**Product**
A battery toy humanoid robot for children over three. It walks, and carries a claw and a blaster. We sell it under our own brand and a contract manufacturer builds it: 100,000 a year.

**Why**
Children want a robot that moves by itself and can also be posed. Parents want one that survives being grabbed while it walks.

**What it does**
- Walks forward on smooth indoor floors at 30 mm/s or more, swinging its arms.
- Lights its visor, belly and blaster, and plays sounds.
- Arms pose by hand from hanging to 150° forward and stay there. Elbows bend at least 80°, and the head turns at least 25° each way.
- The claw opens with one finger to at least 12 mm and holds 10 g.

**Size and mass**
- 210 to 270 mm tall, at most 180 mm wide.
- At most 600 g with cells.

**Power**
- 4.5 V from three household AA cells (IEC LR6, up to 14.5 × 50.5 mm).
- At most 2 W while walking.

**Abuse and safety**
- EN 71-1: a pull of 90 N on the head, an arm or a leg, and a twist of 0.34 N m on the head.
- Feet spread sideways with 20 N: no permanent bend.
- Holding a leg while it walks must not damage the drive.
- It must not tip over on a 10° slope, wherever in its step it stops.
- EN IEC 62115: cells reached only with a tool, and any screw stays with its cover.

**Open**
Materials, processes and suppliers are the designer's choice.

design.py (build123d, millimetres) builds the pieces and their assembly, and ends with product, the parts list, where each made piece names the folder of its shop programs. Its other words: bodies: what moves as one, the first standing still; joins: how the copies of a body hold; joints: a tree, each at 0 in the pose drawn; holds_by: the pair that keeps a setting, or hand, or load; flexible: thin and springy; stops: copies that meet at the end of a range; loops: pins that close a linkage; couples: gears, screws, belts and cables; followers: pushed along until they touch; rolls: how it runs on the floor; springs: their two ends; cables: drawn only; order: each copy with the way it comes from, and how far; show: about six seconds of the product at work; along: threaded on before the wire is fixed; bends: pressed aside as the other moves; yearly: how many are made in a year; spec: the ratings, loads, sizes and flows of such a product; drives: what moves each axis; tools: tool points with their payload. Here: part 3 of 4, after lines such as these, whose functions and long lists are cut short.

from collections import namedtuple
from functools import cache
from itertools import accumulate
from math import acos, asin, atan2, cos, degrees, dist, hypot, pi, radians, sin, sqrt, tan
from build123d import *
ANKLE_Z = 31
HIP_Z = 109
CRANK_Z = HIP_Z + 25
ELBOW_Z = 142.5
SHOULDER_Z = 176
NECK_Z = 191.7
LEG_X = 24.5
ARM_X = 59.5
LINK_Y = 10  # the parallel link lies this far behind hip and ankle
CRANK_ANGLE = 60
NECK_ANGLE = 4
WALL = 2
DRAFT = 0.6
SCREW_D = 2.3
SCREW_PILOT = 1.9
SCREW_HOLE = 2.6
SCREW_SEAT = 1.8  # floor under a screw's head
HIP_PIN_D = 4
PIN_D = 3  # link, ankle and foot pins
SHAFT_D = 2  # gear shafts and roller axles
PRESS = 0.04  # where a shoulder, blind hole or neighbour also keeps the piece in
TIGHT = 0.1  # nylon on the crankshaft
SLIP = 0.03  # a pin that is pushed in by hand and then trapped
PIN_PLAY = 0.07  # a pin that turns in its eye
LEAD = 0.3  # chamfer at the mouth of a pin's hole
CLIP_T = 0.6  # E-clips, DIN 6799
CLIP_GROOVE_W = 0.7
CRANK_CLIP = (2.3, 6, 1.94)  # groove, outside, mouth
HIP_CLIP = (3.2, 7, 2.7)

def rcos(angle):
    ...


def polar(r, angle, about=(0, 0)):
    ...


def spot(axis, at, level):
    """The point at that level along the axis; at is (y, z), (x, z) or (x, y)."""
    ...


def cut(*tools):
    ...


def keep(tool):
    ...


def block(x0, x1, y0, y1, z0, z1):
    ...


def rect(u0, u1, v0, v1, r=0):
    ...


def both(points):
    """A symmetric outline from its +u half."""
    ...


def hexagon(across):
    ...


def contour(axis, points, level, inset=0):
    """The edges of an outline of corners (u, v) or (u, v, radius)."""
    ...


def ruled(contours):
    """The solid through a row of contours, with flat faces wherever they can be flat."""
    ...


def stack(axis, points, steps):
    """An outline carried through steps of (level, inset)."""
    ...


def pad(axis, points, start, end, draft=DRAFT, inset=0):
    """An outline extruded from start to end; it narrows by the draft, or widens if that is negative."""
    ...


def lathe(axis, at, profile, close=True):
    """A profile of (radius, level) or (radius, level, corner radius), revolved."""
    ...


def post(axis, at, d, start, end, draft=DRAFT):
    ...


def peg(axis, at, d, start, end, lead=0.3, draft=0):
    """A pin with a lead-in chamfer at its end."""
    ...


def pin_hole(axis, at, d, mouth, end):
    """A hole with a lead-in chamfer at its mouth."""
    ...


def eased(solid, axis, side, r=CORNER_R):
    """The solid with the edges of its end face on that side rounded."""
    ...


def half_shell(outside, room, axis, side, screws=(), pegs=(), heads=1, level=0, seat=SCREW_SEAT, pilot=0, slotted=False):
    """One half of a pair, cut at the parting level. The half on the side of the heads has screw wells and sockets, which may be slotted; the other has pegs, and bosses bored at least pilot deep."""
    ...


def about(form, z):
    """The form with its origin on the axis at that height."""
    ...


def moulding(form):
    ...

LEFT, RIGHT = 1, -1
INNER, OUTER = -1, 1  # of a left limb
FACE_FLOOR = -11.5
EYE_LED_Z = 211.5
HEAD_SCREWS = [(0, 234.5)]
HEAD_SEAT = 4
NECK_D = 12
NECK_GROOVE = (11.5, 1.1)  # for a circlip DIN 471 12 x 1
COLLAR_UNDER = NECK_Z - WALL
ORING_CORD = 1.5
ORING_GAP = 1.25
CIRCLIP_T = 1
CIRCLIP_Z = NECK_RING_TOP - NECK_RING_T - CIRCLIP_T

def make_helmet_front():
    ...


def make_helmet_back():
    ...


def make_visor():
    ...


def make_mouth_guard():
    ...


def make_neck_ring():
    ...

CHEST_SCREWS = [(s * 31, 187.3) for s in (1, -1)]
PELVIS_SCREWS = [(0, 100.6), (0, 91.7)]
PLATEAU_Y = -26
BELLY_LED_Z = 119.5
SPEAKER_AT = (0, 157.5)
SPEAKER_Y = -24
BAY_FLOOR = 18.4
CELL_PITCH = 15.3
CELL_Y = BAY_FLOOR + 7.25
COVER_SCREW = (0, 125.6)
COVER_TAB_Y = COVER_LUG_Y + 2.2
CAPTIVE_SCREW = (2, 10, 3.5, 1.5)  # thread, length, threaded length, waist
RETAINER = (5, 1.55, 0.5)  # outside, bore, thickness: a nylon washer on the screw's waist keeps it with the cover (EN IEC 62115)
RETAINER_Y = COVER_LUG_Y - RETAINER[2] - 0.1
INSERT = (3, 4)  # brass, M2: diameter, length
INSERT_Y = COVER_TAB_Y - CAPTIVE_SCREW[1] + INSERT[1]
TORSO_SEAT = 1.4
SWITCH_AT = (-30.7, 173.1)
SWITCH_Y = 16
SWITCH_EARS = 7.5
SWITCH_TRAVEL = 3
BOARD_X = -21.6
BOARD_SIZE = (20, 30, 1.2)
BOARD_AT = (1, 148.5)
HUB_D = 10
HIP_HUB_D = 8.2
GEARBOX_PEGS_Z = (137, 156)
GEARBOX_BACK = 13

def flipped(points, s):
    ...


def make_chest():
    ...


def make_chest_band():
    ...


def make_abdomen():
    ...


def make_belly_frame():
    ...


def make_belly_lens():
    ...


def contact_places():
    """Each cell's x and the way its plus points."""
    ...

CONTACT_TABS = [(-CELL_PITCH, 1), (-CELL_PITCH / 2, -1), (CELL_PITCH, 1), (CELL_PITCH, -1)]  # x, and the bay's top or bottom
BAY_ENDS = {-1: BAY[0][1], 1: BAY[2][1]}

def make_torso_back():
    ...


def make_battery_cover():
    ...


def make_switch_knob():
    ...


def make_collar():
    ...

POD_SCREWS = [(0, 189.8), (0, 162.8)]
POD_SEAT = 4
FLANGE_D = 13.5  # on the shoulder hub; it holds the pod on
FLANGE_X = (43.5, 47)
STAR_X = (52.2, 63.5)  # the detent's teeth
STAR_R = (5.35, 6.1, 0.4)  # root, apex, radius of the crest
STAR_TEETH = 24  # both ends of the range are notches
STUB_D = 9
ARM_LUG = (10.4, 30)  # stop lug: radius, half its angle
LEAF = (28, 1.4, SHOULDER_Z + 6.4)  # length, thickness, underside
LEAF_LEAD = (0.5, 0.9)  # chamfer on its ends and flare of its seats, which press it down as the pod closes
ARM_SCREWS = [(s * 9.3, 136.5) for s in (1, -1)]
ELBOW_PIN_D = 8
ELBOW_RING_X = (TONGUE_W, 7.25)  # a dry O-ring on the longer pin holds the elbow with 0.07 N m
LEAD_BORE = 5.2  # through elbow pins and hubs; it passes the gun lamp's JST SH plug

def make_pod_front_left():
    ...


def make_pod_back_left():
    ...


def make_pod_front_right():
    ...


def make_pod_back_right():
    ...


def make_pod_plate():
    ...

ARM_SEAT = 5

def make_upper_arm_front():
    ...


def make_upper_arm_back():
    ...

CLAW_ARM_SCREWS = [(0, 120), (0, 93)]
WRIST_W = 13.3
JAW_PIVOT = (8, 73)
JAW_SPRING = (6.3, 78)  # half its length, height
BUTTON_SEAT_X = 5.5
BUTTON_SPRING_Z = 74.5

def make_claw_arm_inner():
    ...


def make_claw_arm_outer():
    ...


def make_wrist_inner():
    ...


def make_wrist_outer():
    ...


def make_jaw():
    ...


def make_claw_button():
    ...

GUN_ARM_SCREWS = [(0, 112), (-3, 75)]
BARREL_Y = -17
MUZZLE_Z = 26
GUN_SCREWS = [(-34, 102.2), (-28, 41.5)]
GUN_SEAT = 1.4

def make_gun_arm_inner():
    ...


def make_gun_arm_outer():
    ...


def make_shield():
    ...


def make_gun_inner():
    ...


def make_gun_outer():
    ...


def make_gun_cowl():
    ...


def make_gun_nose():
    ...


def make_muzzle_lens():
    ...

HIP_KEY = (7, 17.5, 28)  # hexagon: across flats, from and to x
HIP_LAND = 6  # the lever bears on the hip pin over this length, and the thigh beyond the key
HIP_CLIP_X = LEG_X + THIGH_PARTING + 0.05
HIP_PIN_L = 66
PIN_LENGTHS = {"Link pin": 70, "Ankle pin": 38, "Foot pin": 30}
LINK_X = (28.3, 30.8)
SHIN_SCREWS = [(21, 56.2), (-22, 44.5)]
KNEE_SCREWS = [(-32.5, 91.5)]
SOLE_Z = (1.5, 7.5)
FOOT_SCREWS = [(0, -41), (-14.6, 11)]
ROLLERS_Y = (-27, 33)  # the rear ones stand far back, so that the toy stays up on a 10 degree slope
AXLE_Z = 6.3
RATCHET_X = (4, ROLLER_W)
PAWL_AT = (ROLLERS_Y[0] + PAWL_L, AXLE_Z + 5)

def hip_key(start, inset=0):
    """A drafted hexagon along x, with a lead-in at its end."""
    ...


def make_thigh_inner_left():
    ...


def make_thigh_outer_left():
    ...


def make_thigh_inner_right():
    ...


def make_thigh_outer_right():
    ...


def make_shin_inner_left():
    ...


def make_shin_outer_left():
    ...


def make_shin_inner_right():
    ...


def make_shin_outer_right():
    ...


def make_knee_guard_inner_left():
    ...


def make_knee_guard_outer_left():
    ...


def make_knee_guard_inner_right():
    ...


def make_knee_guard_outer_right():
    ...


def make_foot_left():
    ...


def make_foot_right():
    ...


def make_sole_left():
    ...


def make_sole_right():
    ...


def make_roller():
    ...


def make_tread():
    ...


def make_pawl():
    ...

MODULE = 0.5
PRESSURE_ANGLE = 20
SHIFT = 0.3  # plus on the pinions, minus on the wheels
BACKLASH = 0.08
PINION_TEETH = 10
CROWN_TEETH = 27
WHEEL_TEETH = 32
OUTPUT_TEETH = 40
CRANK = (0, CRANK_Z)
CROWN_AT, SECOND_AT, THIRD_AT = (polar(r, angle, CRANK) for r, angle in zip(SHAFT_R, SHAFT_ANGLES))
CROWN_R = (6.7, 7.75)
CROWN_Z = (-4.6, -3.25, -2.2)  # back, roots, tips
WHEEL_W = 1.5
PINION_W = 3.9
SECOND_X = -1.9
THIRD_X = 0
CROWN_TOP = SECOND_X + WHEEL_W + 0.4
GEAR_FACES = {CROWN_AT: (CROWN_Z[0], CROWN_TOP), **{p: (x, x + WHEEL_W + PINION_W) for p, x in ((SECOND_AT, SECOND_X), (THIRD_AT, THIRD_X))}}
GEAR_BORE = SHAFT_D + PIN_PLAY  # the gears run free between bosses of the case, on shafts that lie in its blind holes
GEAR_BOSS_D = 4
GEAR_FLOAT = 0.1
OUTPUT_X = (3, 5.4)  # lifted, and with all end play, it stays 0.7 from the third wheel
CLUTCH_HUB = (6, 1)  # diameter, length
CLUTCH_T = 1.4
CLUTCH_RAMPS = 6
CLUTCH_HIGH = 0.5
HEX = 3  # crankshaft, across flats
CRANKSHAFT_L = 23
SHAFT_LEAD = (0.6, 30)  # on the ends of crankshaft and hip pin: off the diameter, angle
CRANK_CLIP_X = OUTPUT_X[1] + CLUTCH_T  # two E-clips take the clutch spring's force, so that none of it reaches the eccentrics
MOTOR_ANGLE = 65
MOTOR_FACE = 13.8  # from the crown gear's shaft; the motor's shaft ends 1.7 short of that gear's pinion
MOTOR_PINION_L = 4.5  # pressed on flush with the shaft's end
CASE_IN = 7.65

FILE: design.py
CASE_OUT = 9.3
CASE_R = 2
GEAR_SHAFT_L = 16
GEARBOX_FRONT = -23.4
GEARBOX_CHIN = -12.3
GEARBOX_SCREWS = [(8.3, 119.5), (9.2, 146.8), (-11.7, 174)]
GEARBOX_PEGS = [(-9.5, 108.6)]
JOURNAL_D = 6
ECCENTRIC_D = 13
ECCENTRIC_SWELL = 0.1  # comes off journal and disc, as the nylon grows on its shaft and with damp
ECCENTRIC_FLANGE = (15.6, 9.5, 10.3)  # diameter, from and to x; it runs between case and lever, which keeps the eccentric on
LEG_THROW = 3
LEVER_X = (10.4, 13)
ARM_THROW = 2.4
ARM_PHASE = -75
CRANK_PIN_D = 5.2
ARM_LINK_X = (13.4, 17.4)
ARM_LINK_L = 43.5  # the hub's lever lies level at mid-stroke
ARM_LEVER = 11.5
HUB_PLATE_X = (17.6, 20.1)
HUB_PLATE_R = (6.4, 4)  # in the middle, at both ends
HUB_WAIST_X = 42  # its bore is narrowest here


def involute(angle):
    return tan(angle) - angle


def half_tooth(teeth, shift, r):
    """Half a tooth's angle at that radius, in radians."""
    alpha, pitch_r = radians(PRESSURE_ANGLE), MODULE * teeth / 2
    thick = MODULE * (pi / 2 + 2 * shift * tan(alpha)) - BACKLASH / 2
    return thick / (2 * pitch_r) + involute(alpha) - involute(acos(min(pitch_r * cos(alpha) / r, 1)))


def gear_outline(teeth):
    shift = SHIFT if teeth == PINION_TEETH else -SHIFT
    pitch_r = MODULE * teeth / 2
    root, tip = pitch_r + MODULE * (shift - 1.25), pitch_r + MODULE * (shift + 0.9)
    start = max(root, pitch_r * rcos(PRESSURE_ANGLE))
    point = lambda k, s, r: polar(r, 360 * k / teeth + s * degrees(half_tooth(teeth, shift, r)))
    with BuildSketch() as gear:
        with BuildLine():
            for k in range(teeth):
                for s in (-1, 1):
                    ThreePointArc(*(point(k, s, r) for r in (start, (start + tip) / 2, tip)))
                    if start > root:
                        Line(point(k, s, root), point(k, s, start))
                Line(point(k, -1, tip), point(k, 1, tip))
                Line(point(k, 1, root), point(k + 1, -1, root))
        make_face()
    return gear.sketch.face()


def gear_teeth(teeth, start, end):
    return Solid.extrude(Pos(0, 0, start) * gear_outline(teeth), (0, 0, end - start))


def shaft_bore(start, end, d=GEAR_BORE):
    r = d / 2
    return lathe("Z", (0, 0), [(r + 0.2, start), (r, start + 0.2), (r, end)])


def make_motor_pinion():
    with BuildPart() as pinion:
        add(gear_teeth(PINION_TEETH, 0, MOTOR_PINION_L))
        cut(shaft_bore(0, MOTOR_PINION_L, SHAFT_D - PRESS))
    return pinion.part


def crown_tooth():
    """A face-gear tooth: at each radius, the rack that rolls on the pinion there."""
    _, root, tip = CROWN_Z
    contours = []
    for r in CROWN_R:
        roll, pitch = r * PINION_TEETH / CROWN_TEETH, 2 * pi * r / CROWN_TEETH
        flank = tan(acos(MODULE * PINION_TEETH / 2 * rcos(PRESSURE_ANGLE) / roll))
        half = lambda z: min(pitch - 2 * roll * half_tooth(PINION_TEETH, SHIFT, roll) - BACKLASH + 2 * (-z - roll) * flank, pitch - 0.4) / 2
        contours.append(contour("X", both([(half(root), root - 0.2), (half(root), root), (half(tip), tip)]), r))
    return ruled(contours)


def make_crown_gear():
    back, root, _ = CROWN_Z
    with BuildPart() as gear:
        add(post("Z", (0, 0), 2 * CROWN_R[1] + 0.3, back, root, 0))
        with PolarLocations(0, CROWN_TEETH):
            add(crown_tooth())
        add(gear_teeth(PINION_TEETH, root, CROWN_TOP))
        cut(shaft_bore(back, CROWN_TOP))
    return gear.part

def make_compound_gear():
    with BuildPart() as gear:
        add(gear_teeth(WHEEL_TEETH, 0, WHEEL_W))
        add(gear_teeth(PINION_TEETH, WHEEL_W, WHEEL_W + PINION_W))
        cut(shaft_bore(0, WHEEL_W + PINION_W))
    return gear.part


def clutch_ramps(grow):
    face = OUTPUT_X[1]
    ramp = pad("X", both([(1.3 + grow, face + 0.3), (0.5 + grow, face - CLUTCH_HIGH - grow)]), 4.8 - grow, 7.2 + grow, 0)
    return [Rot(0, 0, 360 * k / CLUTCH_RAMPS) * ramp for k in range(CLUTCH_RAMPS)]


def make_output_gear():
    with BuildPart() as gear:
        add(gear_teeth(OUTPUT_TEETH, *OUTPUT_X))
        cut(*clutch_ramps(0.04), post("Z", (0, 0), CLUTCH_HUB[0] + 0.1, OUTPUT_X[1] - CLUTCH_HUB[1] - 0.1, OUTPUT_X[1] + 1, 0))
        Hole(HEX / sqrt(3) + 0.04)
    return gear.part


def make_clutch_disc():
    face = OUTPUT_X[1]
    with BuildPart() as disc:
        add(post("Z", (0, 0), 16, face, face + CLUTCH_T, 0))
        add(clutch_ramps(0))
        add(post("Z", (0, 0), CLUTCH_HUB[0], face + 0.5, face - CLUTCH_HUB[1], 0))
        cut(pad("Z", hexagon(HEX - PRESS), 0, 10, 0))  # pressed on against an E-clip
    return disc.part


def turned_ends(d, corners, length, clip, clip_x):
    """What the lathe leaves of a bar: a lead-in at each end, and two grooves for E-clips that stand at clip_x."""
    (off, angle), end, root = SHAFT_LEAD, length / 2, clip[0] / 2
    r, tip, wall = corners / 2 + 0.1, (d - off) / 2, clip_x + CLIP_T
    half = [(r, wall - CLIP_GROOVE_W), (root, wall - CLIP_GROOVE_W), (root, wall), (r, wall), (r, end - (r - tip) / tan(radians(angle))), (tip, end)]
    return lathe("Z", (0, 0), [*((r, -z) for r, z in reversed(half)), *half])


def make_crankshaft():
    with BuildPart() as shaft:
        with BuildSketch():
            RegularPolygon(HEX / 2, 6, major_radius=False)
        extrude(amount=CRANKSHAFT_L / 2, both=True)
        keep(turned_ends(HEX, 2 * HEX / sqrt(3), CRANKSHAFT_L, CRANK_CLIP, CRANK_CLIP_X))
    return shaft.part


def make_hip_pin():
    """It runs through case, levers and thighs, and carries the legs' bending; an E-clip in each thigh holds them on."""
    with BuildPart() as pin:
        Cylinder(HIP_PIN_D / 2, HIP_PIN_L)
        keep(turned_ends(HIP_PIN_D, HIP_PIN_D, HIP_PIN_L, HIP_CLIP, HIP_CLIP_X))
    return pin.part


def make_eccentric():
    pin, face, end = polar(ARM_THROW, ARM_PHASE), LEVER_X[1] + 0.2, ARM_LINK_X[1] + 0.2
    flange_d, flange_from, flange_to = ECCENTRIC_FLANGE
    with BuildPart() as eccentric:
        add(post("Z", (LEG_THROW, 0), flange_d, flange_from, flange_to, 0))
        add(peg("Z", (LEG_THROW, 0), ECCENTRIC_D - ECCENTRIC_SWELL, flange_to, face))
        add(peg("Z", (0, 0), JOURNAL_D - ECCENTRIC_SWELL, flange_to, CRANK_CLIP_X + CLIP_T + 0.1))
        add(peg("Z", pin, CRANK_PIN_D, face - 0.5, end))
        cut(pad("Z", hexagon(HEX - TIGHT), 0, CRANKSHAFT_L / 2, 0), post("Z", pin, SCREW_PILOT, end + 1, end - 5.5, 0))  # pressed on until the shaft meets the floor
    return eccentric.part


def make_leg_lever():
    """Drawn along x, upright, about the hip."""
    reach, r, face = CRANK_Z - HIP_Z, ECCENTRIC_D / 2 + 0.08, CASE_OUT + 0.1
    _, key_from, key_to = HIP_KEY
    outline = both([(5.5, -5.5, 5.4), (5.5, 8, 10), (r + 2.6, reach - LEG_THROW - 5, 10), (r + 2.6, reach + LEG_THROW + r + 2.8, r + 2.5)])
    with BuildPart() as lever:
        add(pad("X", outline, *LEVER_X, 0))
        cut(pad("X", rect(-r, r, reach - LEG_THROW - r - 0.3, reach + LEG_THROW + r + 0.3, r), 5, 15, 0))
        add(lathe("X", (0, 0), [(4.6, face), (4.6, LEVER_X[1]), (HIP_HUB_D / 2 + 0.05, LEVER_X[1] + 0.5), (HIP_HUB_D / 2, key_from)]))
        add(hip_key(key_from - 1))
        cut(pin_hole("X", (0, 0), HIP_PIN_D + PIN_PLAY, face, face + HIP_LAND), post("X", (0, 0), HIP_PIN_D + PIN_PLAY, face + HIP_LAND, key_to + 1, -DRAFT))
    return lever.part


def link_bar(length, eye, bore, thick, wide):
    with BuildPart() as link:
        with BuildSketch():
            with Locations((length / 2, 0)):
                Rectangle(length, wide)
            with Locations((0, 0), (length, 0)):
                Circle(eye / 2)
                Circle(bore / 2, mode=Mode.SUBTRACT)
        extrude(amount=thick)
    return link.part


def make_leg_link():
    length, thick, bore = HIP_Z - ANKLE_Z, LINK_X[1] - LINK_X[0], PIN_D + PIN_PLAY
    with BuildPart() as link:
        add(link_bar(length, 6.4, bore, thick, 4.4))
        cut(*(pin_hole("Z", (x, 0), bore, mouth, thick / 2) for x in (0, length) for mouth in (0, thick)))
    return link.part


def make_arm_link():
    with BuildPart() as link:
        add(link_bar(ARM_LINK_L, 8.6, CRANK_PIN_D + 0.2, 3.4, 5))
        for x in (0, ARM_LINK_L):
            add(post("Z", (x, 0), 8.2, 2, ARM_LINK_X[1] - ARM_LINK_X[0], 0))
            cut(post("Z", (x, 0), CRANK_PIN_D + 0.2, -1, 6, 0))
    return link.part


def hip_angle(phase):
    """How far a leg is turned about +x when its eccentric stands at that angle."""
    y, z = polar(LEG_THROW, phase, CRANK)
    return -degrees(atan2(y, z - HIP_Z))


def arm_linkage(phase):
    """For the left side: the crank pin, the lever's pin and the lever's angle."""
    low = polar(ARM_THROW, phase + ARM_PHASE, CRANK)
    span = dist(low, (0, SHOULDER_Z))
    angle = degrees(atan2(low[1] - SHOULDER_Z, low[0]) - acos((ARM_LEVER ** 2 + span ** 2 - ARM_LINK_L ** 2) / (2 * ARM_LEVER * span))) % 360
    return low, polar(ARM_LEVER, angle, (0, SHOULDER_Z)), angle


LEVER_ANGLE = round(arm_linkage(CRANK_ANGLE)[2])  # of the hub's lever, when its stop lug is upright


def roofed(x0, x1):
    """A slab across the hub, with draft to the front and to the rear."""
    slope = 17 * tan(radians(DRAFT))
    return stack("Y", rect(x0, x1, -12, 12), [(-17, slope), (0, 0), (17, slope)])


def make_shoulder_hub():
    """Lever, shaft, flange and detent teeth in one piece, drawn along x."""
    (middle, ends), (root, apex, crest), (reach, half) = HUB_PLATE_R, STAR_R, ARM_LUG
    slant = asin((middle - ends) / ARM_LEVER)
    lever = [(*polar(r, LEVER_ANGLE + 90 * k), corner) for k, (r, corner) in enumerate(2 * [(middle / sin(slant), ends), (middle / cos(slant), middle)])]
    star = [(*polar(r, 90 + 360 * (k + turn) / STAR_TEETH), corner) for k in range(STAR_TEETH) for r, turn, corner in ((root, 0, 0), (apex, 0.5, crest))]
    lug = pad("X", [(0, 0), polar(2 * reach, 90 - half), polar(2 * reach, 90 + half)], FLANGE_X[0] - 1, FLANGE_X[1], 0) & post("X", (0, 0), 2 * reach, FLANGE_X[0] - 1, FLANGE_X[1], 0)
    pin, pin_end, end = polar(ARM_LEVER, LEVER_ANGLE), ARM_LINK_X[0] - 0.2, STAR_X[1] + 2.8
    with BuildPart() as hub:
        add(pad("X", lever, HUB_PLATE_X[0], HUB_PLATE_X[1] + 1, 0) & roofed(HUB_PLATE_X[0] - 1, HUB_PLATE_X[1]))
        add(post("X", (0, 0), HUB_D, HUB_PLATE_X[0], FLANGE_X[1], 0))
        add((lug + post("X", (0, 0), FLANGE_D, FLANGE_X[0] - 1, FLANGE_X[1], 0)) & roofed(FLANGE_X[0], FLANGE_X[1] + 1))
        add(post("X", (0, 0), 2 * apex + 0.2, FLANGE_X[1], STAR_X[0] - 0.5))
        add(pad("X", star, STAR_X[0] - 0.5, STAR_X[1], inset=-0.04))
        add(peg("X", (0, 0), STUB_D, STAR_X[1], end))
        add(peg("X", pin, CRANK_PIN_D, HUB_PLATE_X[0] + 0.5, pin_end))
        for mouth in (HUB_PLATE_X[0], end):
            cut(post("X", (0, 0), LEAD_BORE, HUB_WAIST_X, mouth, -DRAFT), pin_hole("X", (0, 0), LEAD_BORE + 0.4, mouth, mouth + (HUB_WAIST_X - mouth) / 20))
        cut(post("X", pin, SCREW_PILOT, pin_end - 1, pin_end + 5.6))
    return hub.part


LEAF_PRELOAD = 0.4  # the arm slips at 0.12 N m, three times its own moment; a passing tooth strains the leaf by 1 %


def make_detent_leaf():
    length, thick, under = LEAF
    low, nose, lead = under - SHOULDER_Z, STAR_R[0] + 0.1 - LEAF_PRELOAD, LEAF_LEAD[0]
    with BuildPart() as leaf:
        with BuildSketch(Plane.YZ):
            Polygon(*both([(0.1, nose), (0.75, nose + 0.8), (0.8, low), (length / 2, low), (length / 2, low + thick - lead), (length / 2 - 1.5 * lead, low + thick)]), align=None)
        extrude(amount=(STAR_X[1] - STAR_X[0]) / 2 - 0.05, both=True)
    return leaf.part


def on_motor(along, across):
    """A place in the gearbox, counted from the crown gear's shaft: along the motor, and across it to the rear."""
    return polar(across, MOTOR_ANGLE - 90, polar(along, MOTOR_ANGLE, CROWN_AT))


@cache
def gearbox_form(side):
    end = MOTOR_FACE + DC_MOTOR_BODY
    r = DC_MOTOR_D / 2 + 0.1
    outline = [(GEARBOX_CHIN, HIP_Z - 3.6, 2.5), (GEARBOX_BACK + 0.8, HIP_Z - 3.6, 2.5), (GEARBOX_BACK + 0.8, 113), (GEARBOX_BACK, 114.5), (GEARBOX_BACK, 162.3), (*on_motor(end + 1.6, r + 1.5), 2.5),
               on_motor(end + 1.6, -r - 1.5), (-15.7, 178, 3.6), (-16.6, 156), (GEARBOX_FRONT, 138, 15), (GEARBOX_FRONT, 124, 7), (-15.6, 119.4), (GEARBOX_CHIN, 113.5)]
    pins = {(0, HIP_Z): HIP_PIN_D + SLIP, (LINK_Y, HIP_Z): PIN_D + SLIP}
    faces = {p: span[side > 0] + side * GEAR_FLOAT for p, span in GEAR_FACES.items()}
    seat_r, seat_x = (SHAFT_D + SLIP) / 2, GEAR_SHAFT_L / 2 + 0.1
    land = seat_x - 1.8
    mouth = lambda x: [(seat_r + LEAD, x - side), (seat_r + LEAD, x), (seat_r + (land - side * x - 0.2) * tan(radians(DRAFT)), x + side * 0.2)]
    bores = [lathe("X", p, [*mouth(x), (seat_r, side * land), (seat_r, side * seat_x)]) for p, x in faces.items()]
    start = -side * 0.4
    motor_box = lambda a0, a1, b0, b1: [on_motor(a0, b0), on_motor(a1, b0), on_motor(a1, b1), on_motor(a0, b1)]
    with BuildPart() as outside:
        add(eased(pad("X", outline, start, side * CASE_OUT), "X", side, CASE_R))
        add([peg("Y", (0, z), 4, GEARBOX_BACK - 1, GEARBOX_BACK + 3) for z in GEARBOX_PEGS_Z])
        cut(*(pin_hole("X", p, d, side * CASE_OUT, side * (CASE_OUT - 1)) for p, d in pins.items()))
    with BuildPart() as room:
        hollow = pad("X", outline, start, side * CASE_IN, inset=1.35) - pad("X", motor_box(MOTOR_FACE - 1.5, MOTOR_FACE - 0.1, -16, 16), 2 * start, side * 10, -DRAFT)
        add([eased(chamber, "X", side) for chamber in hollow.solids()])  # for the gears, and for the motor
        cut(*(pad("X", motor_box(MOTOR_FACE + a, MOTOR_FACE + a + 1.4, s * (r + 0.1), s * 20), 2 * start, side * 10, -DRAFT) for a in (5, 14) for s in (1, -1)))
        cut(*(post("X", p, d + 3, side * 4.7, side * 10, -DRAFT) for p, d in pins.items()))
        axis = Plane((0, *CROWN_AT), z_dir=(0, *polar(1, MOTOR_ANGLE))).location
        add(axis * post("Z", (0, 0), DC_MOTOR_BOSS + 0.1, MOTOR_FACE - 2, MOTOR_FACE + 1, 0))
        add(pad("X", motor_box(end - 1, end + 3, -8.3, 8.3), start, side * 3.5))  # for the terminals
        cut(*(post("X", p, GEAR_BOSS_D, x, side * 10, -DRAFT) for p, x in faces.items()))
        add([post("X", CRANK, JOURNAL_D + 0.15, side * 7, side * 11, 0)] + [pin_hole("X", p, d, side * 4.7, side * 11) for p, d in pins.items()])
    outer, inner = half_shell(outside.part, room.part, "X", side, GEARBOX_SCREWS, GEARBOX_PEGS)
    return about((outer, inner + bores), CRANK_Z)


def make_gearbox_left():
    return moulding(gearbox_form(1))


def make_gearbox_right():
    return moulding(gearbox_form(-1))


# Coil springs: wire, outside diameter, active coils, free and fitted length
CLUTCH_SPRING = (0.6, 5.4, 6, 15.8, OUTPUT_X[0] + CRANK_CLIP_X)
CLAW_SPRING = (0.35, 3.1, 13, 16.3, 2 * JAW_SPRING[0])
BUTTON_SPRING = (0.25, 2.8, 6, 7, WRIST_W - WALL - BUTTON_SEAT_X)


def coil(sizes):
    wire, outer, _, _, fitted = sizes
    with BuildPart() as spring:
        with BuildSketch():
            Circle(outer / 2)
            Circle(outer / 2 - wire, mode=Mode.SUBTRACT)
        extrude(amount=fitted)
    return spring.part


def make_clutch_spring():
    return coil(CLUTCH_SPRING)


def make_claw_spring():
    return coil(CLAW_SPRING)


def make_button_spring():
    return coil(BUTTON_SPRING)


def make_board():
    wide, high, thick = BOARD_SIZE
    with BuildPart() as board:
        with BuildSketch():
            Rectangle(high, wide)
        extrude(amount=thick)
    return board.part


# ---------------------------------------------------------------- bought parts
DC_MOTOR_D = 20.1  # can diameter
DC_MOTOR_FLATS = [15.1]  # thickness over the can's flats; none if it is round
DC_MOTOR_BODY = 25  # length of the can and its end cap
DC_MOTOR_CAP = 5  # length of the end cap
DC_MOTOR_TABS = 3  # length of the terminals behind it
DC_MOTOR_SHAFT = 2  # shaft diameter, round
DC_MOTOR_SHAFT_L = 9  # shaft's end from the front
DC_MOTOR_BOSS = 6.1  # boss round the shaft, diameter
DC_MOTOR_BOSS_H = 1.6  # boss height
DC_MOTOR_SCREWS = []  # threads in the front from the middle, along x; none if it is clamped
DC_MOTOR_THREAD = 0  # their thread
DC_MOTOR_VENTS = []  # cooling windows in the can, height; none if closed


def dc_motor_helper(width, top, length):
    with BuildSketch(Plane.XY.offset(top)) as outline:
        Circle(width / 2)
        for flats in DC_MOTOR_FLATS:
            Rectangle(width + 1, flats + width - DC_MOTOR_D, mode=Mode.INTERSECT)
    return extrude(outline.sketch, -length)


def make_dc_motor_motor():
    top = Align.CENTER, Align.CENTER, Align.MAX
    with BuildPart() as motor:
        add(dc_motor_helper(DC_MOTOR_D, 0, DC_MOTOR_BODY - DC_MOTOR_CAP))
        fillet(motor.faces().sort_by(Axis.Z)[-1].edges(), 0.9)  # the can is drawn from sheet
        add(dc_motor_helper(DC_MOTOR_D - 1, DC_MOTOR_CAP - DC_MOTOR_BODY, DC_MOTOR_CAP))  # plastic end cap
        Cylinder(DC_MOTOR_BOSS / 2, DC_MOTOR_BOSS_H, align=(Align.CENTER, Align.CENTER, Align.MIN))
        Cylinder(DC_MOTOR_SHAFT / 2 + 0.02, 2 * DC_MOTOR_BOSS_H + 2, mode=Mode.SUBTRACT)
        with Locations((0, 0, -DC_MOTOR_BODY)):
            Cylinder(DC_MOTOR_BOSS / 2, DC_MOTOR_TABS / 2, align=top)  # rear bearing
        with Locations((-DC_MOTOR_D * 0.33, 0, -DC_MOTOR_BODY), (DC_MOTOR_D * 0.33, 0, -DC_MOTOR_BODY)):
            Box(0.4, DC_MOTOR_D * 0.1, DC_MOTOR_TABS, align=top)  # terminals
        for x in DC_MOTOR_SCREWS:
            with Locations((x, 0, 0)):
                Cylinder(DC_MOTOR_THREAD / 2, 6, mode=Mode.SUBTRACT)
        for high in DC_MOTOR_VENTS:
            with Locations((0, DC_MOTOR_D / 2, -high), (0, -DC_MOTOR_D / 2, -high)):
                Box(DC_MOTOR_D * 0.35, 4, high, mode=Mode.SUBTRACT)
    return motor.part


def make_dc_motor_shaft():
    with BuildPart() as shaft:
        with Locations((0, 0, -DC_MOTOR_BOSS_H - 0.9)):
            Cylinder(DC_MOTOR_SHAFT / 2, DC_MOTOR_SHAFT_L + DC_MOTOR_BOSS_H + 0.9, align=(Align.CENTER, Align.CENTER, Align.MIN))
        chamfer(shaft.edges().group_by(Axis.Z)[-1], 0.2)
    return shaft.part


SPEAKER_D = 28  # outside diameter
SPEAKER_H = 5  # depth over all
SPEAKER_RIM = 2  # width of the gasket on the rim
SPEAKER_RIM_H = 0.6  # gasket thickness
SPEAKER_TRAY = 2.6  # basket depth, gasket's face to floor
SPEAKER_FLOOR = 22  # diameter of the basket's floor
SPEAKER_CUP = 13.5  # magnet cup diameter
SPEAKER_VENT = 2.2  # vents in the floor


def make_speaker_basket():
    a, b, g = SPEAKER_D / 2 - SPEAKER_RIM - 0.8, SPEAKER_FLOOR / 2, -SPEAKER_RIM_H
    with BuildPart() as basket:
        with BuildSketch(Plane.XZ):  # 0.5 mm sheet, pressed to a tray with a flat rim
            with BuildLine():
                Polyline((0, -SPEAKER_TRAY), (b, -SPEAKER_TRAY), (a, g), (SPEAKER_D / 2, g), (SPEAKER_D / 2, g - 0.5), (a + 0.5, g - 0.5), (b + 0.4, -SPEAKER_TRAY - 0.5), (0, -SPEAKER_TRAY - 0.5), close=True)
            make_face()
        revolve(axis=Axis.Z)
        with PolarLocations((SPEAKER_CUP + SPEAKER_FLOOR) / 4, 6):
            Cylinder(SPEAKER_VENT / 2, 100, mode=Mode.SUBTRACT)
        with Locations((0, 0, -SPEAKER_H)):
            Cylinder(SPEAKER_CUP / 2, SPEAKER_H - SPEAKER_TRAY, align=(Align.CENTER, Align.CENTER, Align.MIN))  # the magnet in its cup
        fillet(basket.edges().group_by(Axis.Z)[0], 0.5)
    return basket.part


def make_speaker_cone():
    a, g, c = SPEAKER_D / 2 - SPEAKER_RIM, -SPEAKER_RIM_H, SPEAKER_CUP * 0.36
    roll, low = 0.07 * SPEAKER_D, -SPEAKER_TRAY + 0.6
    with BuildPart() as cone:
        with BuildSketch(Plane.XZ):  # rim, roll, cone and dome: one curve drawn twice, 0.25 mm apart
            with BuildLine():
                for up in (0, 0.25):
                    Line((a - 0.02, g + up), (a - 0.8, g + up))
                    ThreePointArc((a - 0.8, g + up), (a - 0.8 - roll / 2, g + up + 0.1 * roll), (a - 0.8 - roll, g + up))
                    Line((a - 0.8 - roll, g + up), (c, low + up))
                    ThreePointArc((c, low + up), (c / 2, low + up + 0.19 * c), (0, low + up + 0.25 * c))
                Line((a - 0.02, g), (a - 0.02, g + 0.25))
                Line((0, low + 0.25 * c), (0, low + 0.25 * c + 0.25))
            make_face()
        revolve(axis=Axis.Z)
    return cone.part


def make_speaker_gasket():
    with BuildPart() as gasket:
        Cylinder(SPEAKER_D / 2, SPEAKER_RIM_H, align=(Align.CENTER, Align.CENTER, Align.MAX))
        Cylinder(SPEAKER_D / 2 - SPEAKER_RIM, SPEAKER_RIM_H, align=(Align.CENTER, Align.CENTER, Align.MAX), mode=Mode.SUBTRACT)
    return gasket.part


def make_speaker_terminals():
    wide = (SPEAKER_FLOOR - SPEAKER_CUP) / 2 - 0.6
    with BuildPart() as terminals:
        with Locations((0, -(SPEAKER_FLOOR + SPEAKER_CUP) / 4, -SPEAKER_TRAY - 0.5)):
            Box(SPEAKER_CUP * 0.38, wide, 0.6, align=(Align.CENTER, Align.CENTER, Align.MAX))
        with Locations((-SPEAKER_CUP * 0.1, -(SPEAKER_FLOOR + SPEAKER_CUP) / 4, -SPEAKER_TRAY - 1.1), (SPEAKER_CUP * 0.1, -(SPEAKER_FLOOR + SPEAKER_CUP) / 4, -SPEAKER_TRAY - 1.1)):
            Cylinder(min(wide, SPEAKER_CUP * 0.2) * 0.4, 0.2, align=(Align.CENTER, Align.CENTER, Align.MAX))  # solder
    return terminals.part


def cross_recess():
    return [Rot(0, 0, turn) * pad("X", both([(1.3, 2), (0.3, 0.6)]), -0.22, 0.22, 0) for turn in (0, 90)]


def make_captive_screw():
    d, length, thread, waist = CAPTIVE_SCREW
    with BuildPart() as screw:
        add(lathe("Z", (0, 0), [(d / 2 - 0.3, -length), (d / 2, 0.3 - length), (d / 2, thread - length), (waist / 2, thread - length), (waist / 2, 0), (d, 0), (d, 1), (1.4, 1.6)]))
        cut(*cross_recess())
    return screw.part


def make_retainer():
    outside, bore, thick = RETAINER
    with BuildPart() as washer:
        with BuildSketch():
            Circle(outside / 2)
            Circle(bore / 2, mode=Mode.SUBTRACT)
        extrude(amount=thick)
    return washer.part


def tapping_screw(length, washer=0):
    """Pan head with a cross recess; a washer head if one is given."""
    r = SCREW_D / 2
    rim = [(washer / 2, 0), (washer / 2, 0.5), (2, 0.5)] if washer else [(2.2, 0)]
    with BuildPart() as screw:
        add(lathe("Z", (0, 0), [(0.25, -length), (r, 1.8 - length), (r, 0), *rim, (rim[-1][0], 1.1), (1.45, 1.9)]))
        cut(*cross_recess())
    return screw.part


def dowel(d, length):
    with BuildPart() as pin:
        Cylinder(d / 2, length, align=(Align.CENTER, Align.CENTER, Align.MIN))
        chamfer(pin.edges().filter_by(GeomType.CIRCLE), d / 10)
    return pin.part


def make_lamp():
    with BuildPart() as lamp:
        add(lathe("Z", (0, 0), [(1.9, 0), (1.9, 1), (1.5, 1), (1.5, 5.16, 1.45)]))
        add(block(-1.5, 1.5, -0.25, 0.25, -4, 0))
    return lamp.part


CELL_L = 50.3


def make_cell():
    with BuildPart() as cell:
        add(lathe("Z", (0, 0), [(6.75, 0), (7.15, 0.5), (7.15, 48.6), (6.75, 49.1), (2.55, 49.1), (2.55, CELL_L)]))
    return cell.part


def o_ring(bore):
    with BuildPart() as ring:
        Torus((bore + ORING_CORD) / 2, ORING_CORD / 2)
    return ring.part


def e_clip(groove, outside, mouth):
    with BuildPart() as clip:
        with BuildSketch():
            Circle(outside / 2)
            Circle(groove / 2, mode=Mode.SUBTRACT)
            Rectangle(outside, mouth, align=(Align.MIN, Align.CENTER), mode=Mode.SUBTRACT)
        extrude(amount=CLIP_T)
    return clip.part


CIRCLIP_B = 1.8  # DIN 471 12 x 1: width opposite the gap
CIRCLIP_LUG = (3.4, 3.3, 1.7)  # width, height, hole for the pliers
CIRCLIP_GAP = 3.3


def make_circlip():
    inner, (wide, high, hole) = NECK_GROOVE[0] / 2, CIRCLIP_LUG
    lug_x = (CIRCLIP_GAP + wide) / 2
    down = sqrt((inner + high - hole) ** 2 - lug_x ** 2)
    with BuildPart() as ring:
        with BuildSketch() as flat:
            with Locations((0, 0.2 * CIRCLIP_B)):
                Circle(inner + 0.8 * CIRCLIP_B)
            with Locations((-lug_x, -0.6 * inner), (lug_x, -0.6 * inner)):
                Rectangle(wide, inner + high, align=(Align.CENTER, Align.MAX))
            Circle(inner + high, mode=Mode.INTERSECT)
            Circle(inner, mode=Mode.SUBTRACT)
            Rectangle(CIRCLIP_GAP, inner + 2 * high, align=(Align.CENTER, Align.MAX), mode=Mode.SUBTRACT)
            fillet(flat.vertices(), 0.15 * CIRCLIP_B)
            with Locations((-lug_x, -down), (lug_x, -down)):
                Circle(hole / 2, mode=Mode.SUBTRACT)
        extrude(amount=CIRCLIP_T)
    return ring.part


def make_insert():
    with BuildPart() as insert:
        add(post("Z", (0, 0), INSERT[0], 0, -INSERT[1], 0))
        Hole(CAPTIVE_SCREW[0] / 2)
    return insert.part


CONTACT_RISE = 1  # from the bay's end to the top of a plus pip


def contact(end, tab, spring=None, pip=None):
    """A plated plate on the bay's top or bottom, with a conical spring, a pip or both, and a barbed tab through the floor."""
    xs = [x for x in (spring, pip) if x is not None]
    reach = BAY_ENDS[1] - BAY_ENDS[-1] - CELL_L - CONTACT_RISE + 0.3
    with BuildPart() as plate:
        add(block(min(xs) - 5, max(xs) + 5, -4.3, 4.3, -end * 0.05, -end * 0.45))
        add(block(tab - 1.5, tab + 1.5, -4, BAY_FLOOR - CELL_Y - 5, -end * 0.05, -end * 0.45))
        add(block(tab - 1.57, tab + 1.57, BAY_FLOOR - CELL_Y - 0.1, BAY_FLOOR - CELL_Y - 1.7, -end * 0.05, -end * 1.05))
        if pip is not None:
            add(lathe("Z", (pip, 0), [(2.2, -end * 0.3), (1.4, -end * CONTACT_RISE)]))
        if spring is not None:
            add(lathe("Z", (spring, 0), [(3.5, -end * 0.3), (4, -end * 0.3), (2.2, -end * reach), (1.7, -end * reach)], close=False))
    return plate.part


SLIDE_BODY = (10.2, 5.6, 5)


def make_switch_body():
    length, wide, high = SLIDE_BODY
    with BuildPart() as body:
        add(block(-SWITCH_EARS - 2.2, SWITCH_EARS + 2.2, -wide / 2, wide / 2, -0.5, 0))
        add(block(-length / 2, length / 2, -wide / 2, wide / 2, -0.5 - high, -0.5))
        add([block(x - 0.7, x + 0.7, -0.2, 0.2, -3 - high, -high) for x in (-3.5, 0, 3.5)])
        cut(*(post("Z", (s * SWITCH_EARS, 0), SCREW_HOLE, -1, 1, 0) for s in (1, -1)), block(-SWITCH_TRAVEL / 2 - 0.92, SWITCH_TRAVEL / 2 + 0.92, -0.95, 0.95, -2, 1))
    return body.part


def make_switch_lever():
    with BuildPart() as lever:
        add(block(-0.9, 0.9, -0.9, 0.9, -1.97, 7))
    return lever.part


TERMINAL_X = DC_MOTOR_D * 0.33


def make_capacitor():
    with BuildPart() as disc:
        add(lathe("Z", (0, 2.3), [(2.5, -0.9, 0.8), (2.5, 0.9, 0.8)]))
        add(post("X", (0.2, 0), 0.5, 0.2 - TERMINAL_X, TERMINAL_X - 0.2, 0))
    return disc.part


# ---------------------------------------------------------------- places
SIDES = (LEFT, RIGHT)
TORSO = Pos(0, 0, SHOULDER_Z)
HEAD = Pos(0, 0, NECK_Z) * Rot(0, 0, NECK_ANGLE)
MOTOR_WAY = (0, *polar(1, MOTOR_ANGLE))
MOTOR = Plane((0, *on_motor(MOTOR_FACE, 0)), x_dir=(0, *polar(1, MOTOR_ANGLE - 90)), z_dir=-Vector(MOTOR_WAY)).location
SPEAKER = Plane(spot("Y", SPEAKER_AT, SPEAKER_Y), x_dir=(0, 0, -1), z_dir=(0, -1, 0)).location
SWITCH = Plane(spot("Y", SWITCH_AT, SWITCH_Y), x_dir=(0, 0, 1), z_dir=(0, 1, 0)).location
BOARD = Plane((BOARD_X, *BOARD_AT), x_dir=(0, 0, 1), z_dir=(-1, 0, 0)).location


def facing(axis, at, level, way):
    """A place on an axis, with z along it that way."""
    return Plane(spot(axis, at, level), z_dir=spot(axis, (0, 0), way)).location


MUZZLE = Pos(-ARM_X, BARREL_Y, MUZZLE_Z)
LAMPS = {"visor": HEAD * facing("Y", (0, EYE_LED_Z - NECK_Z), FACE_FLOOR + 2.5, -1), "belly": facing("Y", (0, BELLY_LED_Z), PLATEAU_Y + WALL + 1, -1), "gun": MUZZLE * facing("Z", (0, 0), 3.85, -1)}


def across(at, angle=0, x=0):
    """A place on a cross shaft, with z along it."""
    return Pos(x, *at) * Plane.YZ.location * Rot(0, 0, angle)


def sided(s):
    """The right side of the drive is the left one, turned half round."""
    return Rot(0, 0, 90 - 90 * s)


def shoulder(s):
    return Pos(s * ARM_X, 0, SHOULDER_Z)


def elbow(s):
    return Pos(s * ARM_X, 0, ELBOW_Z)


def phase(s):
    return CRANK_ANGLE + 90 - 90 * s


def leg(s):
    return Pos(s * LEG_X, 0, HIP_Z) * Rot(hip_angle(phase(s)), 0, 0)


def foot(s):
    return Pos((leg(s) * Pos(0, 0, ANKLE_Z - HIP_Z)).position)


def hub(s):
    return sided(s) * Pos(0, 0, SHOULDER_Z) * Rot(arm_linkage(s * CRANK_ANGLE)[2] - LEVER_ANGLE, 0, 0)


def arm_link(s):
    low, high, _ = arm_linkage(s * CRANK_ANGLE)
    return sided(s) * across(low, degrees(atan2(high[1] - low[1], high[0] - low[0])), ARM_LINK_X[0])


def roller(s, y):
    return foot(s) * Pos(0, y, AXLE_Z - ANKLE_Z) * Plane.YZ.location


def meshed(angle, teeth, at, mate_at):
    """The angle of a pinion at mate_at that meshes with a wheel standing at that angle."""
    way = degrees(atan2(mate_at[1] - at[1], mate_at[0] - at[0]))
    return way + 180 + 180 / PINION_TEETH - (angle - way) * teeth / PINION_TEETH


THIRD_ANGLE = meshed(CRANK_ANGLE, OUTPUT_TEETH, CRANK, THIRD_AT)
SECOND_ANGLE = meshed(THIRD_ANGLE, WHEEL_TEETH, THIRD_AT, SECOND_AT)
CROWN_ANGLE = meshed(SECOND_ANGLE, WHEEL_TEETH, SECOND_AT, CROWN_AT)
PINION_ANGLE = 180 / PINION_TEETH + (CROWN_ANGLE - MOTOR_ANGLE) * CROWN_TEETH / PINION_TEETH
AXLE_L = 20


def screws():
    """Each screw's place, by the screw's name."""
    up = lambda place, z: place * Pos(0, 0, -z)
    halves = lambda place, axis, points, heads=1, level=0, seat=SCREW_SEAT: [place * facing(axis, p, level + heads * seat, heads) for p in points]
    return {
        "Torso screw": halves(Location(), "Y", CHEST_SCREWS + PELVIS_SCREWS[:1], seat=TORSO_SEAT),
        "Stub screw": halves(Location(), "Y", PELVIS_SCREWS[1:], seat=TORSO_SEAT),
        "Switch screw": [SWITCH * facing("Z", (s * SWITCH_EARS, 0), -0.5, -1) for s in SIDES],
        "Gearbox screw": halves(Location(), "X", GEARBOX_SCREWS),
        "Head screw": halves(up(HEAD, NECK_Z), "Y", HEAD_SCREWS, seat=HEAD_SEAT),
        "Pod screw": [p for s in SIDES for p in halves(Pos(s * ARM_X, 0, 0), "Y", POD_SCREWS, seat=POD_SEAT)],
        "Elbow screw": [p for s in SIDES for p in halves(Pos(s * ARM_X, 0, 0), "Y", ARM_SCREWS, seat=ARM_SEAT)],
        "Forearm screw": halves(Pos(ARM_X, 0, 0), "X", CLAW_ARM_SCREWS, INNER) + halves(Pos(-ARM_X, 0, 0), "X", GUN_ARM_SCREWS),
        "Gun screw": halves(Pos(-ARM_X, 0, 0), "X", GUN_SCREWS, seat=GUN_SEAT),
        "Shin screw": [p for s in SIDES for p in halves(up(leg(s), HIP_Z), "X", SHIN_SCREWS + KNEE_SCREWS, -s)],
        "Sole screw": [p for s in SIDES for p in halves(up(foot(s), ANKLE_Z), "Z", flipped(FOOT_SCREWS, s), -1, SOLE_Z[1])],
        "Link screw": [sided(s) * facing("X", p, x, way) for s in SIDES for p, x, way in zip(arm_linkage(s * CRANK_ANGLE), (ARM_LINK_X[1] + 0.2, ARM_LINK_X[0] - 0.2), (1, -1))],
    }


SCREW_LENGTHS = {"Torso screw": 8, "Stub screw": 6, "Switch screw": 6, "Gearbox screw": 8, "Head screw": 10, "Pod screw": 10, "Elbow screw": 10, "Forearm screw": 8,
                 "Gun screw": 6, "Shin screw": 8, "Sole screw": 8}
WASHER_SCREWS = {"Link screw": (5, 8)}  # length, washer


def screwed(name):
    screw = tapping_screw(*WASHER_SCREWS.get(name) or (SCREW_LENGTHS[name],))
    return [place * screw for place in screws()[name]]


def copies(piece, places):
    return [place * piece for place in places]


if __name__ == "__main__":
    wrist = Pos(ARM_X, 0, JAW_PIVOT[1])
    rollers = [roller(s, y) for s in SIDES for y in ROLLERS_Y]
    bay = {end: Pos(0, CELL_Y, z) for end, z in BAY_ENDS.items()}
    slider = SWITCH * Pos(-SWITCH_TRAVEL / 2, 0, 0)
    assembly = Compound(children=[
        TORSO * make_torso_back(),  # Torso back-1
        TORSO * make_chest(),  # Chest-1
        TORSO * make_chest_band(),  # Chest band-1
        TORSO * make_abdomen(),  # Abdomen-1
        TORSO * make_belly_frame(),  # Belly frame-1
        TORSO * make_belly_lens(),  # Belly lens-1
        TORSO * make_battery_cover(),  # Battery cover-1
        Pos(0, 0, NECK_Z) * make_collar(),  # Collar-1
        HEAD * make_helmet_front(),  # Helmet front-1
        HEAD * make_helmet_back(),  # Helmet back-1
        HEAD * make_visor(),  # Visor-1
        HEAD * make_mouth_guard(),  # Mouth guard-1
        HEAD * make_neck_ring(),  # Neck ring-1
        Pos(0, 0, COLLAR_UNDER - ORING_GAP / 2) * o_ring(NECK_D),  # Neck O-ring-1
        HEAD * Pos(0, 0, CIRCLIP_Z - NECK_Z) * Rot(0, 0, 180) * make_circlip(),  # Neck circlip-1
        shoulder(LEFT) * make_pod_front_left(),  # Left pod front-1
        shoulder(LEFT) * make_pod_back_left(),  # Left pod back-1
        shoulder(RIGHT) * make_pod_front_right(),  # Right pod front-1
        shoulder(RIGHT) * make_pod_back_right(),  # Right pod back-1
        *copies(make_pod_plate(), map(shoulder, SIDES)),  # Pod plate
        *copies(make_detent_leaf(), (Pos(s * sum(STAR_X) / 2, 0, SHOULDER_Z) for s in SIDES)),  # Detent leaf
        *copies(make_upper_arm_front(), map(shoulder, SIDES)),  # Upper arm front
        *copies(make_upper_arm_back(), map(shoulder, SIDES)),  # Upper arm back
        *copies(o_ring(ELBOW_PIN_D), (elbow(s) * across((0, 0), 0, sum(ELBOW_RING_X) / 2) for s in SIDES)),  # Elbow O-ring
        elbow(LEFT) * make_claw_arm_inner(),  # Claw arm inner-1
        elbow(LEFT) * make_claw_arm_outer(),  # Claw arm outer-1
        elbow(LEFT) * make_wrist_inner(),  # Wrist inner-1
        elbow(LEFT) * make_wrist_outer(),  # Wrist outer-1
        *copies(make_jaw(), (wrist * sided(s) for s in SIDES)),  # Jaw
        wrist * make_claw_button(),  # Claw button-1
        facing("Y", (ARM_X, JAW_SPRING[1]), -JAW_SPRING[0], 1) * make_claw_spring(),  # Claw spring-1
        facing("X", (0, BUTTON_SPRING_Z), ARM_X + BUTTON_SEAT_X, 1) * make_button_spring(),  # Button spring-1
        elbow(RIGHT) * make_gun_arm_inner(),  # Gun arm inner-1
        elbow(RIGHT) * make_gun_arm_outer(),  # Gun arm outer-1
        elbow(RIGHT) * make_shield(),  # Shield-1
        elbow(RIGHT) * make_gun_inner(),  # Gun inner-1
        elbow(RIGHT) * make_gun_outer(),  # Gun outer-1
        elbow(RIGHT) * make_gun_cowl(),  # Gun cowl-1

        elbow(RIGHT) * make_gun_nose(),  # Gun nose-1
        MUZZLE * make_muzzle_lens(),  # Muzzle lens-1
        leg(LEFT) * make_thigh_inner_left(),  # Left thigh inner-1
        leg(LEFT) * make_thigh_outer_left(),  # Left thigh outer-1
        leg(RIGHT) * make_thigh_inner_right(),  # Right thigh inner-1
        leg(RIGHT) * make_thigh_outer_right(),  # Right thigh outer-1
        leg(LEFT) * make_shin_inner_left(),  # Left shin inner-1
        leg(LEFT) * make_shin_outer_left(),  # Left shin outer-1
        leg(RIGHT) * make_shin_inner_right(),  # Right shin inner-1
        leg(RIGHT) * make_shin_outer_right(),  # Right shin outer-1
        leg(LEFT) * make_knee_guard_inner_left(),  # Left knee guard inner-1
        leg(LEFT) * make_knee_guard_outer_left(),  # Left knee guard outer-1
        leg(RIGHT) * make_knee_guard_inner_right(),  # Right knee guard inner-1
        leg(RIGHT) * make_knee_guard_outer_right(),  # Right knee guard outer-1
        foot(LEFT) * make_foot_left(),  # Left foot-1
        foot(RIGHT) * make_foot_right(),  # Right foot-1
        foot(LEFT) * make_sole_left(),  # Left sole-1
        foot(RIGHT) * make_sole_right(),  # Right sole-1
        *copies(make_roller(), rollers),  # Roller
        *copies(make_tread(), rollers),  # Tread
        *copies(dowel(SHAFT_D, AXLE_L), (place * Pos(0, 0, -AXLE_L / 2) for place in rollers)),  # Axle
        *copies(make_pawl(), (foot(s) * across((PAWL_AT[0], PAWL_AT[1] - ANKLE_Z), 0, sum(RATCHET_X) / 2) for s in SIDES)),  # Pawl
        *copies(dowel(PIN_D, PIN_LENGTHS["Ankle pin"]), (foot(s) * across((0, 0), 0, -PIN_LENGTHS["Ankle pin"] / 2) for s in SIDES)),  # Ankle pin
        *copies(dowel(PIN_D, PIN_LENGTHS["Foot pin"]), (foot(s) * across((LINK_Y, 0), 0, -PIN_LENGTHS["Foot pin"] / 2) for s in SIDES)),  # Foot pin
        *copies(make_leg_link(), (across((LINK_Y, HIP_Z), hip_angle(phase(s)) - 90, min(s * x for x in LINK_X)) for s in SIDES)),  # Leg link
        *copies(make_leg_lever(), (Pos(0, 0, HIP_Z) * Rot(hip_angle(phase(s)), 0, 0) * sided(s) for s in SIDES)),  # Leg lever
        Pos(0, 0, CRANK_Z) * make_gearbox_left(),  # Left gearbox half-1
        Pos(0, 0, CRANK_Z) * make_gearbox_right(),  # Right gearbox half-1
        across((0, HIP_Z)) * make_hip_pin(),  # Hip pin-1
        *copies(e_clip(*HIP_CLIP), (sided(s) * across((0, HIP_Z), -90, HIP_CLIP_X) for s in SIDES)),  # Hip clip
        across((LINK_Y, HIP_Z), 0, -PIN_LENGTHS["Link pin"] / 2) * dowel(PIN_D, PIN_LENGTHS["Link pin"]),  # Link pin-1
        MOTOR * make_dc_motor_motor(),  # Motor-1
        MOTOR * make_dc_motor_shaft(),  # Motor shaft-1
        MOTOR * Pos(0, 0, 0.3 - DC_MOTOR_BODY - DC_MOTOR_TABS) * make_capacitor(),  # Motor capacitor-1
        Plane((0, *on_motor(MOTOR_FACE - DC_MOTOR_SHAFT_L + MOTOR_PINION_L, 0)), x_dir=(-1, 0, 0), z_dir=-Vector(MOTOR_WAY)).location * Rot(0, 0, -PINION_ANGLE) * make_motor_pinion(),  # Motor pinion-1
        across(CROWN_AT, CROWN_ANGLE) * make_crown_gear(),  # Crown gear-1
        *copies(make_compound_gear(), (across(SECOND_AT, SECOND_ANGLE, SECOND_X), across(THIRD_AT, THIRD_ANGLE, THIRD_X))),  # Compound gear
        *copies(dowel(SHAFT_D, GEAR_SHAFT_L), (across(p, 0, -GEAR_SHAFT_L / 2) for p in (CROWN_AT, SECOND_AT, THIRD_AT))),  # Gear shaft
        across(CRANK, CRANK_ANGLE) * make_output_gear(),  # Output gear-1
        across(CRANK, CRANK_ANGLE) * make_clutch_disc(),  # Clutch disc-1
        across(CRANK, 0, OUTPUT_X[0] - CLUTCH_SPRING[4]) * make_clutch_spring(),  # Clutch spring-1
        across(CRANK, CRANK_ANGLE) * make_crankshaft(),  # Crankshaft-1
        *copies(e_clip(*CRANK_CLIP), (sided(s) * across(CRANK, -90, CRANK_CLIP_X) for s in SIDES)),  # Crank clip
        *copies(make_eccentric(), (sided(s) * across(CRANK, s * CRANK_ANGLE) for s in SIDES)),  # Eccentric
        *copies(make_arm_link(), map(arm_link, SIDES)),  # Arm link
        *copies(make_shoulder_hub(), map(hub, SIDES)),  # Shoulder hub
        BOARD * make_board(),  # Board-1
        SWITCH * make_switch_body(),  # Switch-1
        slider * make_switch_lever(),  # Switch lever-1
        slider * make_switch_knob(),  # Switch knob-1
        SPEAKER * make_speaker_basket(),  # Speaker basket-1
        SPEAKER * make_speaker_cone(),  # Speaker cone-1
        SPEAKER * make_speaker_gasket(),  # Speaker gasket-1
        SPEAKER * make_speaker_terminals(),  # Speaker terminals-1
        *copies(make_lamp(), LAMPS.values()),  # Lamp
        bay[1] * contact(1, CONTACT_TABS[0][0], pip=-CELL_PITCH),  # Plus contact-1
        bay[-1] * contact(-1, CONTACT_TABS[1][0], spring=-CELL_PITCH, pip=0),  # Lower bridge contact-1
        bay[1] * contact(1, CONTACT_TABS[2][0], spring=0, pip=CELL_PITCH),  # Upper bridge contact-1
        bay[-1] * contact(-1, CONTACT_TABS[3][0], spring=CELL_PITCH),  # Minus contact-1
        *copies(make_cell(), (facing("Z", (x, CELL_Y), BAY_ENDS[way] - way * (CONTACT_RISE + CELL_L), way) for x, way in contact_places())),  # Cell
        *screwed("Torso screw"),  # Torso screw
        *screwed("Stub screw"),  # Stub screw
        facing("Y", COVER_SCREW, INSERT_Y, 1) * make_insert(),  # Cover insert-1
        facing("Y", COVER_SCREW, COVER_TAB_Y, 1) * make_captive_screw(),  # Cover screw-1
        facing("Y", COVER_SCREW, RETAINER_Y, 1) * make_retainer(),  # Retaining washer-1
        *screwed("Switch screw"),  # Switch screw
        *screwed("Gearbox screw"),  # Gearbox screw
        *screwed("Head screw"),  # Head screw
        *screwed("Pod screw"),  # Pod screw
        *screwed("Elbow screw"),  # Elbow screw
        *screwed("Forearm screw"),  # Forearm screw
        *screwed("Gun screw"),  # Gun screw
        *screwed("Shin screw"),  # Shin screw
        *screwed("Sole screw"),  # Sole screw
        *screwed("Link screw"),  # Link screw
    ])


# ---------------------------------------------------------------- product
GREEN, PALE, WHITE, BLACK, GREY = "#14c41e plastic", "#c9d3d6 plastic", "#e6ecec plastic", "#141617 plastic", "#4f5858 plastic"
SILVER, RED_CLEAR, NATURAL = "#b4bcba paint", "#4a0c12 translucent plastic", "#efeee6 plastic"
ACETAL = "acetal (POM)"
HANDS = {LEFT: "left", RIGHT: "right"}
X, Y, Z = (1, 0, 0), (0, 1, 0), (0, 0, 1)
MOTOR_NAME = "small brushed DC motor 130, 6 V, 12500 rpm"
SPEAKER_NAME = "small loudspeaker 28 x 5, 8 ohm, 0.5 W"
SWITCH_NAME = "panel slide switch SS12F15, SPDT, 1 A 30 V DC, 3 mm travel"


def made(material, finish, *names, **more):
    return {name: {"folder": name.lower().replace(" ", "_"), "material": material, "finish": finish, **more} for name in names}


def handed(*names):
    return [f"{hand.title()} {name}" for name in names for hand in HANDS.values()]


def numbers(name, first, count):
    return [f"{name}-{k}" for k in range(first, first + count)]


def at(place, *point):
    return list((place * Pos(*point)).position) if point else list(place.position)


def hinge(name, on, moves, point, axis=X, **more):
    return {"name": name, "type": "hinge", "on": on, "moves": moves, "at": list(point), "axis": list(axis), **more}


def put(what, way=None, travel=30, **more):
    return {"put": [what] if isinstance(what, str) else list(what), **({"from": list(way), "travel": travel} if way else {}), **more}


def group(name, *steps):
    return {"group": name, "steps": list(steps)}


def toward(axis, s):
    return [s * v for v in axis]
